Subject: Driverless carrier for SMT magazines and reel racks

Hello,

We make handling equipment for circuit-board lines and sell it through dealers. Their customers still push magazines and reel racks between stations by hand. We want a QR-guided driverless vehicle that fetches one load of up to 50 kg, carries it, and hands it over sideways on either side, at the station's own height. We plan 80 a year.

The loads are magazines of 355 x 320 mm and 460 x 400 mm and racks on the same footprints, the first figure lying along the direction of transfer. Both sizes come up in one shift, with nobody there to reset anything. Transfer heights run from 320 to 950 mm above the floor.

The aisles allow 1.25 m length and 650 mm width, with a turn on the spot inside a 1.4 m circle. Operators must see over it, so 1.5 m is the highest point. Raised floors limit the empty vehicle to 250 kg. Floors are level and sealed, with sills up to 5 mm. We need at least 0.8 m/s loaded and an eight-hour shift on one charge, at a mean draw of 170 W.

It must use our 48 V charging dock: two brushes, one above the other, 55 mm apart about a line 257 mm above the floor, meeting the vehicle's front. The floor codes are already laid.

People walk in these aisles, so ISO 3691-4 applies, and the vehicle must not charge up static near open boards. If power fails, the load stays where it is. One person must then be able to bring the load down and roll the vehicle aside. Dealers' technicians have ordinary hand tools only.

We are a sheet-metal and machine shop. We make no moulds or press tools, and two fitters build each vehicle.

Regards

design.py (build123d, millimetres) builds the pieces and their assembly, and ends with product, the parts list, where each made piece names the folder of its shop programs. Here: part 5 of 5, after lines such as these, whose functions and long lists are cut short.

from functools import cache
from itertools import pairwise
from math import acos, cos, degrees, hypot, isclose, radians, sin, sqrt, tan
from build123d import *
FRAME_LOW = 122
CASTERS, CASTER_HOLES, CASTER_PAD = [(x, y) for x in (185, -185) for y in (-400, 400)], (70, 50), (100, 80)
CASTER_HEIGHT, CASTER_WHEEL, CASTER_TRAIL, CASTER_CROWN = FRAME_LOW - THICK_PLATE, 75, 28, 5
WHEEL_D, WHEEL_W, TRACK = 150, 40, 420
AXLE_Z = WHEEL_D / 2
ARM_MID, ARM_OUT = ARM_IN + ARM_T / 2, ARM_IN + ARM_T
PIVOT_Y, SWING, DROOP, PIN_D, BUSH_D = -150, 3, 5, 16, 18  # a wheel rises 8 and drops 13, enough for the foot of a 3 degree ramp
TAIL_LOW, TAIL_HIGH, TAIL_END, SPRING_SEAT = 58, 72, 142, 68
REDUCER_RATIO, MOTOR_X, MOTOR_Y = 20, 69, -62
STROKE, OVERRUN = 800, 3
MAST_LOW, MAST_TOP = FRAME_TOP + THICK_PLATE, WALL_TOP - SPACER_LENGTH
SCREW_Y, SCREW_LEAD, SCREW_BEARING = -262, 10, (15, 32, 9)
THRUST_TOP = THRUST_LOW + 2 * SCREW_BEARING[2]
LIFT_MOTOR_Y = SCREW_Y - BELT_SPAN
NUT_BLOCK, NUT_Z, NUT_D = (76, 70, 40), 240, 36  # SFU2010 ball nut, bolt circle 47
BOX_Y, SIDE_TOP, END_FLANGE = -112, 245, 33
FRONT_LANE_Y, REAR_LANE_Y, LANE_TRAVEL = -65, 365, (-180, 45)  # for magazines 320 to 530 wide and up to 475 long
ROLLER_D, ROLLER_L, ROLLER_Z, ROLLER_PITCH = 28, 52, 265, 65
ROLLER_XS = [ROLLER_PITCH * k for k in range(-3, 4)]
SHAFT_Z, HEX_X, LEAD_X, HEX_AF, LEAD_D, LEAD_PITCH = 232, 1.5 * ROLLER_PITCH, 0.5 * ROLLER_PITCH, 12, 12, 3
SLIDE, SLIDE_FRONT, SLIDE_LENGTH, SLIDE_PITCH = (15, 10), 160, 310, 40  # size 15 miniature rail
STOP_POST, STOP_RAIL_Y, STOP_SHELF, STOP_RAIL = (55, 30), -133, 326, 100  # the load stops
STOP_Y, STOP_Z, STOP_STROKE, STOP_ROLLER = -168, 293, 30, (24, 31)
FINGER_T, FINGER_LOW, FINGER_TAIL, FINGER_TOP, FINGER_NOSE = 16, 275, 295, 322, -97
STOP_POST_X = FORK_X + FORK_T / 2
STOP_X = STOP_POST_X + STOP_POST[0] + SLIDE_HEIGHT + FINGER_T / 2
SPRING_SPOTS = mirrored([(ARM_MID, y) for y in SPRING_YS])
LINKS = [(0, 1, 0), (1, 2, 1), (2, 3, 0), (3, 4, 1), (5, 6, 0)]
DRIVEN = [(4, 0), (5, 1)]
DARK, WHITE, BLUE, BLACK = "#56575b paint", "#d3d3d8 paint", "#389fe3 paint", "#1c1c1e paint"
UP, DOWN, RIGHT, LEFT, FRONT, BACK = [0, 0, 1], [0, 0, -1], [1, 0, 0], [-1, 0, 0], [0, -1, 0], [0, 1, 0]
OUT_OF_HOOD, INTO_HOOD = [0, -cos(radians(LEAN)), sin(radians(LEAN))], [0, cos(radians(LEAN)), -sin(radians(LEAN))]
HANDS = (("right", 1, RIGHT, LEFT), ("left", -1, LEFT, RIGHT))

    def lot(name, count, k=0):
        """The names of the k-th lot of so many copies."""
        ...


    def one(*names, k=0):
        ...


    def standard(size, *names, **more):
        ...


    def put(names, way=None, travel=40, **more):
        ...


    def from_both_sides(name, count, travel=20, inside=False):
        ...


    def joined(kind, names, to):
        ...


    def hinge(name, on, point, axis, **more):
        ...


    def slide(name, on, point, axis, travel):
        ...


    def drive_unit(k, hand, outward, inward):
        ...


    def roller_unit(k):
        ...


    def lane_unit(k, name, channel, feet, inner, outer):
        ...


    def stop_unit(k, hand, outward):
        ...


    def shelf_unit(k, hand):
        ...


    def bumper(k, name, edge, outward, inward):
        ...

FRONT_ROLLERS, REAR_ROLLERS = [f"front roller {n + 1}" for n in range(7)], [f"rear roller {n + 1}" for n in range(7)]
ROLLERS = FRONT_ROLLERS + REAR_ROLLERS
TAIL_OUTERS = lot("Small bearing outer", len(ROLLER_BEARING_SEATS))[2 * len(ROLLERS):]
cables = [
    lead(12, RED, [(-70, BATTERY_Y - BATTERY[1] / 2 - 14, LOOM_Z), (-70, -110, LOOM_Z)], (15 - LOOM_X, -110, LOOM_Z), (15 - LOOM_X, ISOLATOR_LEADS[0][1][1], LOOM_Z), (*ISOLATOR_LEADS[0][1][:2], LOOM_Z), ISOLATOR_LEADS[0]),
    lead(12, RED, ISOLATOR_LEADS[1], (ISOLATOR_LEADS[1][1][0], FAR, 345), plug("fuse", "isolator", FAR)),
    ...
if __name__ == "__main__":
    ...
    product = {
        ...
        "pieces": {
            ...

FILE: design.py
            **standard("ISO7380 M5x12", "Carriage bracket screw", "Skirt screw"),
            **standard("ISO7380 M5x20", "Thrust cap screw"),
            **standard("ISO7380 M5x30", "Lane post screw"),
            **standard("ISO7380 M8x16", "Caster screw", "Wheel screw"),
            **standard("ISO10642 M5x30", "Contact screw"),
            **standard("ISO4026 M4x6", "Pulley set screw"),
            **standard("ISO2338 5x20", "Housing dowel"),
            **standard("ISO2338 6x30", "Foot housing dowel"),
            **standard("ISO2338 8x25", "Fork dowel"),
            **standard("ISO2338 10x20", "Mast dowel"),
            **standard("DIN6799 12", "Pivot clip"),
            **standard("DIN137 M5", "Spring washer"),
            **standard("ISO10511 M8", "Post nut"),
            **standard("ISO10511 M4", "Driver nut", "Case nut", "Console nut", "Fan nut"),
            **standard("ISO10511 M5", "Terminal nut"),
            **standard("ISO4035 M12x1", "Thin nut"),
            **standard("ISO4035 M20x1.5", "Solenoid nut"),
            **standard("CLINCH M4", "Deck clinch nut", "Box clinch nut", "Motor clinch nut", "Pocket clinch nut", "Lane clinch nut", "Skirt clinch nut", "Trim clinch nut", "Shell clinch nut"),
            **standard("CLINCH M5", "Tail clinch nut", "Cover clinch nut"),
            **standard("STUD M4x10", "Driver stud", finish=DARK),
            **standard("STUD M4x10", "Panel stud", finish=BLUE),
            **standard("STUD M4x15", "Case stud", finish=DARK),
            **standard("STUD M4x20", "Console stud", finish=DARK),
        },
        "bodies": {
            "chassis": ["Chassis plate-1"],
            **{f"{hand} arm": [f"{hand.title()} swing arm-1", *one("Reducer", "Servo motor", "Jack screw", k=k), *lot("Pivot bush", 2, k), *lot("Hub bearing outer", 2, k), *lot("Reducer screw", 4, k), *lot("Motor screw", 4, k)]
               for k, (hand, *_) in enumerate(HANDS)},
            **{f"{hand} wheel": [*one("Drive wheel", "Axle", "Axle nut", "Wheel key", "Drive key", "Wheel washer", "Wheel screw", "Reducer output", k=k), *lot("Hub bearing inner", 2, k)]
               for k, (hand, *_) in enumerate(HANDS)},
            **{f"{hand} rotor": one("Servo rotor", "Reducer input", k=k) for k, (hand, *_) in enumerate(HANDS)},
            **{f"caster swivel {k + 1}": one("Caster fork", k=k) for k in range(4)},
            **{f"caster wheel {k + 1}": one("Caster wheel", k=k) for k in range(4)},
            "lift screw": [*one("Ball screw", "Foot bearing inner", "Bearing nut", "Brake hub", "Screw pulley", "Pulley set screw"), *lot("Thrust bearing inner", 2)],
            "lift rotor": ["Servo rotor-3", "Motor pulley-1", "Pulley set screw-2"],
            "lift": [
                *one("Carriage plate", "Ball nut", "Nut block", "Carriage bracket", "Chain bracket", "Chain end", "Deck tray", "End wall", "Box wall", "Deck driver", "Load sensor",
                     "Lane channel", "Lane wall", "Guide plate", "Pulley bearing outer", "Tail block", "Rear safety strip"),
                *[name for count, pieces in (
                    (2, ("Fork", "Fork dowel", "Fork diamond pin", "Chain screw", "Tail clinch nut", "Sill", "Deck safety strip", "Deck grommet", "Tie mount", "Tie screw", "Gearmotor", "Driver stud", "Driver nut", "Stop post", "Stop rail",
                         "Stop bracket", "Stop sensor", "Solenoid", "Solenoid nut", "Overhang beam", "Optical link", "Lane rail", "Lane post", "Tail screw", "Drive belt")),
                    (4, ("Lift block", "Ball nut screw", "Nut block screw", "Carriage bracket screw", "Stop post screw", "Shelf screw", "Lane post screw")),
                    (6, ("Sill screw", "Box clinch nut", "Box screw", "Stop rail screw")),
                    (8, ("Fork screw", "Floor screw", "Deck clinch nut", "Motor clinch nut", "Gearmotor screw")),
                    (11, ("Channel screw", "Lane wall screw")), (16, ("Block screw", "Lane rail screw"))) for piece in pieces for name in lot(piece, count)],
                *lot("Thin nut", 7), *lot("Buffer", 2, 2), *lot("Roller axle", 7), *lot("Small bearing inner", 14), *TAIL_OUTERS, *lot("Link belt", 5)],
            "lane": [
                *one("Lane channel", "Lane wall", "Guide plate", "Pulley bearing outer", k=1), "Lead nut-1", *[name for piece in ("Lane block", "Lane foot", "Lane clinch nut", "Lead nut screw") for name in lot(piece, 2)],
                *lot("Lane foot screw", 8), *lot("Roller axle", 7, 1), *lot("Small bearing inner", 14, 1), *lot("Channel screw", 11, 1), *lot("Lane wall screw", 11, 1), *lot("Link belt", 5, 1), *lot("Drive belt", 2, 1)],
            "lead screw": ["Lead screw-1", "Gearmotor output-2", "Small bearing inner-30", "Small bearing inner-31", "Tail nut-1"],
            "conveyor": ["Hexagon shaft-1", "Gearmotor output-1", "Small bearing inner-29", "Drive pulley-1", "Pulley bearing inner-1"],
            "rear pulley": ["Drive pulley-2", "Pulley bearing inner-2"],
            **{name: [*one("Roller", k=k), *lot("Small bearing outer", 2, k)] for k, name in enumerate(ROLLERS)},
            **{f"{hand} stop": [*one("Plunger", "Stop finger", "Finger screw", "Stop block", "Stop stud", k=k), *lot("Stop block screw", 4, k)] for k, (hand, *_) in enumerate(HANDS)},
            **{f"{hand} stop roller": one("Stop roller", k=k) for k, (hand, *_) in enumerate(HANDS)},
        },
        "joins": [
            # MIG fillets on chassis and mast, TIG on the deck's end wall and the hood's seam
            *joined("weld", [*one("Front rib", "Rear rib"), *lot("Side rim", 2), *lot("Cross rib", 2), *lot("Caster pad", 4), *lot("Pivot lug", 4)], "Chassis plate-1"),
            *joined("weld", lot("Cross rib", 2), "Side rim-1"), *joined("weld", lot("Cross rib", 2), "Side rim-2"),
            *[[*one("Slot ledge", other, k=k), "weld"] for k in (0, 1) for other in ("Side rim", "Slot wall")], *joined("weld", lot("Slot wall", 2), "Chassis plate-1"),
            *joined("weld", lot("Mast post", 2), "Mast foot-1"), *joined("weld", lot("Mast post", 2), "Mast head-1"),
            *[[*one("Rail pad", "Mast post", k=k), "weld"] for k in (0, 1)],
            ["End wall-1", "Deck tray-1", "weld"], ["Hood-1", "Case-1", "weld"],
            *joined("press", lot("Mast dowel", 2), "Chassis plate-1"), *joined("press", lot("Foot housing dowel", 2), "Mast foot-1"),
            *joined("press", lot("Housing dowel", 2), "Mast head-1"), *joined("press", lot("Fork dowel", 2) + lot("Fork diamond pin", 2), "Carriage plate-1"),
            *joined("press", lot("Blanking plug", 2), "Base cover-1"), ["Blanking plug-3", "Aerial base-1", "press"], ["Cable duct-1", "Side rim-2", "glue"],
            *[join for k, (hand, *_) in enumerate(HANDS) for join in (
                *joined("press", lot("Pivot bush", 2, k), f"{hand.title()} swing arm-1"), *joined("press", lot("Hub bearing inner", 2, k), f"Axle-{k + 1}"),
                [*one("Pivot clip", "Pivot pin", k=k), "snap"],
                [f"Lens-{k + 1}", f"{hand.title()} shell-1", "glue"],
                *joined("press", lot("Skirt clinch nut", 6, k), f"Skirt-{k + 1}"))],
            ["Foot bearing inner-1", "Ball screw-1", "press"],
            *[join for k in range(14) for join in joined("press", lot("Small bearing outer", 2, k), f"Roller-{k + 1}")],
            *joined("press", TAIL_OUTERS, "Tail block-1"),
            *[[*one(*pair, k=k), "press"] for k in (0, 1) for pair in (("Pulley bearing outer", "Lane channel"), ("Pulley bearing inner", "Drive pulley"))],
            *joined("press", lot("Deck clinch nut", 8) + lot("Tail clinch nut", 2), "Deck tray-1"),
            *joined("press", lot("Box clinch nut", 6) + lot("Motor clinch nut", 8) + lot("Driver stud", 2), "Box wall-1"),
            *joined("press", lot("Pocket clinch nut", 2), "Service pocket-1"), *joined("press", lot("Lane clinch nut", 2), "Lane channel-2"),
            *joined("press", lot("Cover clinch nut", 14) + lot("Trim clinch nut", 6), "Rear cover-1"),
            *joined("press", lot("Shell clinch nut", 18) + lot("Case stud", 8), "Case-1"),
            *joined("press", lot("Shell clinch nut", 2, 9) + lot("Console stud", 6), "Hood-1"),
            *joined("press", lot("Panel stud", 4), "Front panel-1"),
            *joined("glue", lot("Brush strip", 4), "Rear cover-1"), *joined("glue", [*lot("Deck safety strip", 2), "Rear safety strip-1"], "Deck tray-1"), *joined("glue", lot("Battery pad", 2), "Battery strap-1"),
        ],
        "joints": [
            *[joint for hand, s, *_ in HANDS for joint in (
                hinge(f"{hand} arm", "chassis", (s * ARM_MID, PIVOT_Y, AXLE_Z), RIGHT, range=[-DROOP, SWING]),
                hinge(f"{hand} wheel", f"{hand} arm", (s * TRACK / 2, 0, AXLE_Z), RIGHT),
                hinge(f"{hand} rotor", f"{hand} arm", (s * MOTOR_X, MOTOR_Y, AXLE_Z), BACK),
                slide(f"{hand} stop", "lift", (s * (STOP_POST_X + STOP_POST[0] + SLIDE[1] / 2), STOP_RAIL_Y, STOP_Z), UP, (-STOP_STROKE, 0)),
                hinge(f"{hand} stop roller", f"{hand} stop", (s * STOP_X, FINGER_NOSE + STOP_ROLLER[1] / 2, STOP_Z), BACK))],
            *[joint for k, (x, y) in enumerate(CASTERS, 1) for joint in (
                hinge(f"caster swivel {k}", "chassis", (x, y, CASTER_HEIGHT - 18), UP),
                hinge(f"caster wheel {k}", f"caster swivel {k}", (x, y + CASTER_TRAIL, CASTER_WHEEL / 2), RIGHT))],
            slide("lift", "chassis", (0, SCREW_Y, NUT_Z), UP, (-OVERRUN, STROKE + OVERRUN)),
            hinge("lift screw", "chassis", (0, SCREW_Y, THRUST_TOP), UP),
            hinge("lift rotor", "chassis", (0, LIFT_MOTOR_Y, MAST_TOP), UP),
            slide("lane", "lift", (LEAD_X, REAR_LANE_Y, SHAFT_Z), BACK, LANE_TRAVEL),
            hinge("lead screw", "lift", (LEAD_X, BOX_Y, SHAFT_Z), BACK),
            hinge("conveyor", "lift", (HEX_X, BOX_Y, SHAFT_Z), BACK),
            hinge("rear pulley", "lane", (HEX_X, REAR_LANE_Y, SHAFT_Z), BACK),
            *[hinge(name, "lift", (x, FRONT_LANE_Y, ROLLER_Z), BACK) for name, x in zip(FRONT_ROLLERS, ROLLER_XS)],
            *[hinge(name, "lane", (x, REAR_LANE_Y, ROLLER_Z), BACK) for name, x in zip(REAR_ROLLERS, ROLLER_XS)],
        ],

        "stops": [
            *[stop for k, (hand, *_) in enumerate(HANDS) for stop in (
                {"joint": f"{hand} arm", "at": SWING, "between": [f"{hand.title()} swing arm-1", f"Spring post-{2 * k + 2}"]},
                {"joint": f"{hand} arm", "at": -DROOP, "between": [f"Jack screw-{k + 1}", "Chassis plate-1"]},
                *[{"joint": f"{hand} stop", "at": end, "between": one("Plunger", "Solenoid", k=k)} for end in (-STOP_STROKE, 0)])],
            {"joint": "lift", "at": -OVERRUN, "between": ["Carriage plate-1", "Buffer-1"]},
            {"joint": "lift", "at": STROKE + OVERRUN, "between": ["Carriage plate-1", "Buffer-3"]},
            {"joint": "lane", "at": LANE_TRAVEL[0], "between": ["Lane channel-2", "Buffer-5"]},
            {"joint": "lane", "at": LANE_TRAVEL[1], "between": ["Lane wall-2", "Buffer-6"]},
        ],
        "couples": [
            *[{"follows": f"{hand} rotor", "drive": f"{hand} wheel", "ratio": s * REDUCER_RATIO, "between": one("Reducer input", "Reducer output", k=k), "unit": True} for k, (hand, s, *_) in enumerate(HANDS)],
            {"follows": "lift screw", "drive": "lift", "ratio": -360 / SCREW_LEAD, "between": ["Ball screw-1", "Ball nut-1"], "unit": True},
            {"follows": "lift rotor", "drive": "lift screw", "between": ["Motor pulley-1", "Screw pulley-1"], "belt": "Lift belt-1"},
            {"follows": "lead screw", "drive": "lane", "ratio": -360 / LEAD_PITCH, "between": ["Lead screw-1", "Lead nut-1"], "unit": True},
            {"follows": "rear pulley", "drive": "conveyor", "ratio": 1, "between": ["Drive pulley-2", "Hexagon shaft-1"]},
            *[couple for k, (names, shaft) in enumerate(((FRONT_ROLLERS, "conveyor"), (REAR_ROLLERS, "rear pulley"))) for couple in (
                *[{"follows": names[n], "drive": shaft, "between": [f"Roller-{7 * k + n + 1}", f"Drive pulley-{k + 1}"], "belt": belt} for (n, groove), belt in zip(DRIVEN, lot("Drive belt", 2, k))],
                *[{"follows": names[far], "drive": names[near], "between": [f"Roller-{7 * k + far + 1}", f"Roller-{7 * k + near + 1}"], "belt": belt}
                  for (far, near), belt in reversed(list(zip([(a, b) if a < DRIVEN[0][0] else (b, a) for a, b, groove in LINKS], lot("Link belt", 5, k))))])],
        ],
        "springs": [{"copy": f"Spring-{k + 1}", "from": ["chassis", [x, y, FRAME_LOW]], "to": ["right arm" if x > 0 else "left arm", [x, y, SPRING_SEAT]]} for k, (x, y) in enumerate(SPRING_SPOTS)],
        "rolls": {"along": FRONT, "wheels": [["right wheel", "Drive wheel-1"], ["left wheel", "Drive wheel-2"], *[[f"caster wheel {k}", f"Caster wheel-{k}"] for k in range(1, 5)]]},
        # 400 W gives 1.27 N m, and three times that at its peak; reducer and ball screw pass 90% of it, the lead screw 30%.
        # The lift's drive is held to its rated force upward and to none downward, where the deck sinks by its weight, and creeps over the last 50 mm down, so that it stands within the strips' soft travel.
        # The deck driver holds the lane to 100 N, with which it grips the magazine for the trip; it homes it on the rear buffer, and only when empty.
        # The rollers slow to a quarter once the load sensor sees the magazine, and the vehicle moves only when both stop sensors say up.
        "drives": [
            *[{"joint": f"{hand} wheel", "by": one("Servo motor", "Servo rotor", k=k), "rated": 23, "peak": 68, "speed": 764, "brake": True} for k, (hand, *_) in enumerate(HANDS)],
            {"joint": "lift", "by": ["Servo motor-3", "Servo rotor-3"], "rated": 1400, "peak": 4200, "speed": 100, "brake": True},
            {"joint": "conveyor", "by": ["Gearmotor-1", "Gearmotor output-1"], "rated": 1.2, "peak": 2.4, "speed": 820},
            {"joint": "lane", "by": ["Gearmotor-2", "Gearmotor output-2"], "rated": 600, "peak": 1200, "speed": 8},
            *[{"joint": f"{hand} stop", "by": one("Solenoid", "Plunger", k=k), "rated": 8, "peak": 20, "speed": 100} for k, (hand, *_) in enumerate(HANDS)],
        ],
        "tools": [{"on": "Deck tray-1", "at": [0, (FRONT_LANE_Y + REAR_LANE_Y) / 2, ROLLER_Z + ROLLER_D / 2], "payload_kg": 50}],
        "carries": [{"on": [f"Roller-{7 * k + n}" for k in (0, 1) for n in range(2, 7)], "newtons": 490}],
        "cables": cables,
        # Clinch nuts and studs are pressed in before their sheet is coated, the split cable entry is closed round its cables,
        # and the endless belts are slipped or stretched over their pulleys, where the order says wound
        "order": [
            {"group": "chassis", "steps": [
                put(["Chassis plate-1"]), put(lot("Caster pad", 4) + lot("Pivot lug", 4), DOWN), put(lot("Cross rib", 2), UP),
                put(["Front rib-1"], FRONT), put(["Rear rib-1"], BACK), *from_both_sides("Side rim", 1), put(lot("Slot wall", 2), DOWN, 70), put(lot("Slot ledge", 2), DOWN, 70)]},
            put(["@chassis"]), put(one("Window grommet", "Rear grommet"), UP, 15), put(lot("Rib grommet", 2), FRONT, 15), put(["Cable duct-1"], UP),
            *[put(one("Caster plate", "Caster fork", "Caster wheel", k=k), DOWN, 90) for k in range(4)], put(lot("Caster screw", 16), DOWN, 20),
            put(lot("Spring post", 4), DOWN, 25), put(lot("Post nut", 4), UP, 20), put(lot("Spring", 4), DOWN, 100),
            *[step for k, (hand, s, outward, inward) in enumerate(HANDS) for step in (
                drive_unit(k, hand, outward, inward), put([f"@{hand} drive unit"], DOWN, 160), put(one("Pivot pin", k=k), outward, 120), put(one("Pivot clip", k=k), FRONT, 25))],
            put(lot("Jack screw", 2), UP, 80),
            *[step for k, end in enumerate(("front", "rear")) for step in (
                {"group": f"{end} scanner", "steps": [put(one("Scanner tray", k=k)), put(one("Laser scanner", k=k), DOWN, 70), put(lot("Scanner screw", 4, k), UP, 12)]},
                put([f"@{end} scanner"], DOWN, 100), put(lot("Bracket screw", 3, k), DOWN, 15))],
            {"group": "camera", "steps": [put(["Camera bracket-1"]), put(["Code camera-1"], DOWN), put(lot("Camera screw", 4), UP, 12)]},
            put(["@camera"], UP, 90), put(lot("Bracket screw", 2, 3), UP, 15),
            {"group": "strap", "steps": [put(["Battery strap-1"]), put(lot("Battery pad", 2), DOWN, 50)]},
            put(["Battery tray-1"], UP, 150), put(lot("Tray screw", 4), UP, 15), put(["Battery-1"], UP, 150), put(["@strap"], UP, 60), put(lot("Strap screw", 2), UP, 15),
            {"group": "mast", "steps": [put(["Mast foot-1"]), put(lot("Mast post", 2), UP), put(["Mast head-1"], UP), put(lot("Rail pad", 2), BACK)]},
            put(lot("Mast dowel", 2), UP, 15), put(["@mast"], UP, 60), put(lot("Mast screw", 8), UP, 25),
            put(lot("Lift rail", 2), BACK, 30), put(lot("Lift rail screw", 36), BACK, 30), put(lot("Lift block", 4), UP, 1100),
            put(lot("Buffer", 2, 1), DOWN, 12), put(lot("Lift switch", 3), RIGHT), put(lot("Switch screw", 6), RIGHT, 20),
            {"group": "ball screw", "steps": [
                put(["Ball screw-1", "Ball nut-1"]), put(["Nut block-1"], UP, 1050), put(lot("Ball nut screw", 4), DOWN, 25),
                put(one("Screw brake", "Brake hub"), DOWN, 70), put(one("Foot bearing inner", "Foot bearing outer"), DOWN, 20), put(["Foot housing-1"], DOWN, 25), put(lot("Brake screw", 4), DOWN, 30)]},
            put(["@ball screw"], path=[[0, 30, 0], [0, 0, 45], [0, 100, 0]]), put(lot("Foot housing dowel", 2), UP, 35), put(lot("Foot housing screw", 2), UP, 35), put(lot("Buffer", 2), UP, 12),
            put(lot("Housing dowel", 2), UP, 25), put(["Thrust housing-1"], UP, 80),
            *[put(one("Thrust bearing inner", "Thrust bearing outer", k=k), UP, 70) for k in (0, 1)],
            put(["Bearing nut-1"], UP, 50), put(["Thrust cap-1"], UP, 50), put(lot("Thrust cap screw", 4), UP, 25),
            {"group": "lift motor", "steps": [
                put(["Motor plate-1"]), put(one("Servo motor", "Servo rotor", k=2), DOWN), put(lot("Motor screw", 4, 2), DOWN, 20), put(["Motor pulley-1"], UP, 20), put(["Pulley set screw-2"], LEFT, 12)]},
            put(["@lift motor"], UP, 170), put(["Screw pulley-1"], UP), put(["Pulley set screw-1"], LEFT, 30), put(["Lift belt-1"], in_place="wound"), put(lot("Motor plate screw", 4), UP, 25),
            put(lot("Belt guard", 2), UP, 50), put(lot("Guard screw", 4) + lot("Roof spacer", 4), UP, 15),
            {"group": "carriage", "steps": [
                put(["Carriage plate-1"]), put(lot("Fork dowel", 2) + lot("Fork diamond pin", 2), BACK, 20), put(one("Carriage bracket", "Chain bracket"), FRONT), put(lot("Carriage bracket screw", 4), FRONT, 15)]},
            put(["@carriage"], path=[[0, 10, 0], [0, 0, 40], [0, 200, 0]]), put(lot("Block screw", 16) + lot("Nut block screw", 4), BACK, 45),
            put(["Rear band-1"], BACK, 720), *from_both_sides("Band screw", 2), put(lot("Band screw", 2, 2), BACK, 15), put(["Base cover-1"], BACK, 720), put(lot("Blanking plug", 2), UP, 10),
            {"group": "rear cover", "steps": [
                put(["Rear cover-1"]), *from_both_sides("Cover clinch nut", 6, 10, True), put(lot("Cover clinch nut", 2, 6), DOWN, 10), *from_both_sides("Trim clinch nut", 3, 10, True), put(lot("Brush strip", 4), FRONT, 10)]},
            put(["@rear cover"], BACK, 800), put(lot("Cover screw", 6), UP, 15),
            *[roller_unit(k) for k in range(14)],
            {"group": "rear channel", "steps": [put(["Lane channel-2"]), put(lot("Lane clinch nut", 2), BACK, 10)]},
            lane_unit(0, "fixed lane", "Lane channel-1", lot("Lane post", 2), BACK, FRONT), lane_unit(1, "rear lane", "@rear channel", lot("Lane foot", 2), FRONT, BACK),
            {"group": "moving lane", "steps": [put(["@rear lane"]), put(["Lead screw-1", "Lead nut-1"], FRONT, 160), put(lot("Lead nut screw", 2), FRONT, 15)]},
            {"group": "tail", "steps": [put(["Tail block-1"]), *[put(one("Small bearing inner", "Small bearing outer", k=k), way, 10) for k, way in ((28, FRONT), (29, FRONT), (30, BACK))]]},
            *[step for k, (hand, s, outward, inward) in enumerate(HANDS) for step in (shelf_unit(k, hand), stop_unit(k, hand, outward))],
            {"group": "box wall", "steps": [
                put(["Box wall-1"]), *from_both_sides("Box clinch nut", 3, 10, True), put(lot("Motor clinch nut", 8) + lot("Driver stud", 2), BACK, 15), put(["Deck driver-1"], FRONT), put(lot("Driver nut", 2), FRONT, 12),
                put([*lot("Overhang beam", 2), "Load sensor-1"], BACK, 45), put(lot("Thin nut", 5)[2:], FRONT)]},
            {"group": "tray", "steps": [put(["Deck tray-1"]), put(["End wall-1"], UP)]},
            {"group": "deck", "steps": [
                put(["@tray"]), put(lot("Deck clinch nut", 8) + lot("Tail clinch nut", 2) + lot("Deck safety strip", 2) + one("Rear safety strip"), DOWN, 10), put(lot("Deck grommet", 2), UP, 10),
                *from_both_sides("Tie mount", 1, 15, True), *from_both_sides("Tie screw", 1), put(lot("Sill", 2), UP), put(lot("Sill screw", 6) + lot("Buffer", 2, 2), UP, 12),
                put(lot("Fork", 2), UP, 230), put(lot("Floor screw", 8), DOWN, 15), put(lot("Lane rail", 2), UP), put(lot("Lane rail screw", 16), UP, 20), put(lot("Lane block", 2), path=[[0, 125, 0], [0, 0, 60], [0, -60, 0], [0, 0, 170]]),
                *[put([f"@{hand} stop"], UP, 230) for hand, *_ in HANDS], *from_both_sides("Stop post screw", 2, 40, True),
                put(["@moving lane"], UP, 230), put(lot("Lane foot screw", 8), UP, 25), put(["@tail"], path=[[0, 27, 0], [0, 0, 60], [0, -15, 0], [0, 0, 170]]),
                put(lot("Tail screw", 2), UP, 45), put(["Tail nut-1"], BACK, 12),
                put(["@fixed lane"], UP, 230), put(lot("Lane post screw", 4), UP, 35), put(["@box wall"], UP, 230), *from_both_sides("Box screw", 3),
                *from_both_sides("Optical link", 1, 45), put(["Thin nut-6"], LEFT), put(["Thin nut-7"], RIGHT),
                put(["Hexagon shaft-1"], FRONT, 680), *[put(one("Gearmotor", "Gearmotor output", k=k), FRONT, 90) for k in (0, 1)], put(lot("Gearmotor screw", 8), FRONT, 45)]},
            put(["@deck"], BACK, 720), put(lot("Fork screw", 8), FRONT, 35), put(["Chain end-1"], LEFT), put(lot("Chain screw", 2), LEFT, 12),
            {"group": "pocket", "steps": [
                put(["Service pocket-1"]), put(lot("Pocket clinch nut", 2), FRONT, 10), put(["Isolator-1"], RIGHT), put(one("Charge socket", "Release key"), LEFT, 50),
                put(["Pocket nut-1"], LEFT), put(["Pocket nut-2", "Pocket nut-3"], RIGHT, 50)]},
            {"group": "electrics", "steps": [
                put(["Electrical plate-1"]), put([*lot("Servo drive", 3), *lot("Contactor", 2), *one("Bus block", "Fuse block", "Converter", "Safety relay", "Sounder", "Controller")], FRONT),
                put(lot("Module screw", 22) + lot("Board spacer", 4), FRONT, 12), put(["Output board-1"], FRONT), put(lot("Board screw", 4), FRONT, 10),
                put(["@pocket"], FRONT), put(lot("Pocket screw", 2), BACK, 12), put(["Chain end-2"], RIGHT), put(lot("Chain screw", 2, 1), RIGHT, 12)]},
            put(["@electrics"], FRONT, 220), put(lot("Electrical plate screw", 6), FRONT, 15),
            {"group": "console", "steps": [
                put(["Console panel-1"]), put([*one("Touch screen", "Service port"), *lot("Green button", 6)], OUT_OF_HOOD, 50), put(["Screen bezel-1"], OUT_OF_HOOD),
                put(lot("Screen screw", 6) + lot("Bezel screw", 4) + lot("Ring nut", 6), INTO_HOOD, 50)]},
            {"group": "front panel", "steps": [put(["Front panel-1"]), put(lot("Panel stud", 4), FRONT, 15)]},
            {"group": "contacts", "steps": [
                put(["Insulator-1"]), put(lot("Contact bush", 4), BACK, 15), put(lot("Contact", 2), FRONT), put(lot("Contact screw", 4), FRONT, 35),
                put(lot("Ring lug", 2), BACK, 15), put(lot("Spring washer", 4), BACK, 15), put(lot("Terminal nut", 4), BACK, 15)]},
            {"group": "casing", "steps": [
                put(["Case-1"]), put(["Hood-1"], UP, 320),
                put(lot("Shell clinch nut", 5) + ["Shell clinch nut-19"], LEFT, 10), put(lot("Shell clinch nut", 5, 1) + ["Shell clinch nut-20"], RIGHT, 10), put(lot("Shell clinch nut", 18)[10:], BACK, 10),
                *from_both_sides("Case stud", 2), put(lot("Case stud", 4, 1), FRONT, 20), put(lot("Console stud", 6), OUT_OF_HOOD, 25),
                put(["Console frame-1"], INTO_HOOD), put(["@console"], INTO_HOOD), put(lot("Console nut", 6), INTO_HOOD, 15),
                put(["@front panel"], FRONT), put(["@contacts"], BACK), put(lot("Case nut", 8), BACK, 15), put(["Stop button-1"], FRONT, 50), put(["Ring nut-7"], BACK, 50),
                *from_both_sides("Light bar", 1, 30, True), put(lot("Case nut", 2, 4), LEFT, 15), put(lot("Case nut", 2, 5), RIGHT, 15)]},
            put(["@casing"], FRONT, 330), *from_both_sides("Case screw", 1), put(lot("Case screw", 2, 1), FRONT, 15), *from_both_sides("Tower screw", 6),
            {"group": "roof", "steps": [
                put(["Roof-1"]), put(["Stop button-2", "Stop button-3", "Aerial base-1"], UP, 50), put(["Aerial-1", "Blanking plug-3"], UP), put(["Ring nut-8", "Ring nut-9", "Thin nut-8", "Fan-1"], DOWN, 50),
                put(["Fan guard-1"], DOWN), put(lot("Fan screw", 4), UP), put(lot("Fan nut", 4), DOWN, 15)]},
            put(["@roof"], UP, 60), put(lot("Roof screw", 6), UP, 15),
            *[step for k, (hand, s, outward, inward) in enumerate(HANDS) for step in (
                {"group": f"{hand} shell", "steps": [put([f"{hand.title()} shell-1"]), put(one("Lens", k=k), inward, 10)]}, put([f"@{hand} shell"], outward, 240),
                put([*lot("Shell screw", 5, k), f"Shell screw-{11 + k}"], outward, 12))],
            put(lot("Shell screw", 20)[12:], FRONT, 12), *from_both_sides("Side trim", 1), *from_both_sides("Trim screw", 3),
            *[step for k, (end, edge, outward, inward, first, second) in enumerate((("front", "Safety edge-1", FRONT, BACK, RIGHT, LEFT), ("rear", "Rear safety edge-1", BACK, FRONT, LEFT, RIGHT))) for step in (
                {"group": f"{end} skirt", "steps": [put(one("Skirt", k=k)), put(lot("Skirt clinch nut", 3, 2 * k), second, 10), put(lot("Skirt clinch nut", 3, 2 * k + 1), first, 10)]},
                put([f"@{end} skirt"], outward, 520), bumper(k, f"{end} bumper", edge, outward, inward), put([f"@{end} bumper"], outward, 120),
                put(lot("Bumper screw", 3, 2 * k), first, 12), put(lot("Bumper screw", 3, 2 * k + 1), second, 12))],
            *[step for k, (hand, s, outward, inward) in enumerate(HANDS) for step in (
                {"group": f"{hand} flank", "steps": [put(one("Flank carrier", k=k)), put(one("Flank edge", k=k), outward), put(lot("Flank edge screw", 4, k), inward, 12)]},
                put([f"@{hand} flank"], outward))],
            *from_both_sides("Skirt screw", 4),
        ],
        "show": [
            {"move": {"roll": 500, "lane": -140}, "seconds": 1.4},
            {"move": {"lift": 700}, "seconds": 1.5},
            {"move": {"right stop": -STOP_STROKE, "left stop": -STOP_STROKE}, "seconds": 0.3},
            {"move": {"conveyor": 1080}, "seconds": 1.2, "steady": True},
            {"move": {"right stop": 0, "left stop": 0}, "seconds": 0.3},
            {"move": {"lift": 0}, "seconds": 1.3},
            {"move": {"roll": 0, "lane": 0}, "seconds": 1.2},
        ],
        "spec": {"grams": 231000, "size": [604, 1092, 1307], "volts": 48, "watts": 170, "run_hours": 8},
    }
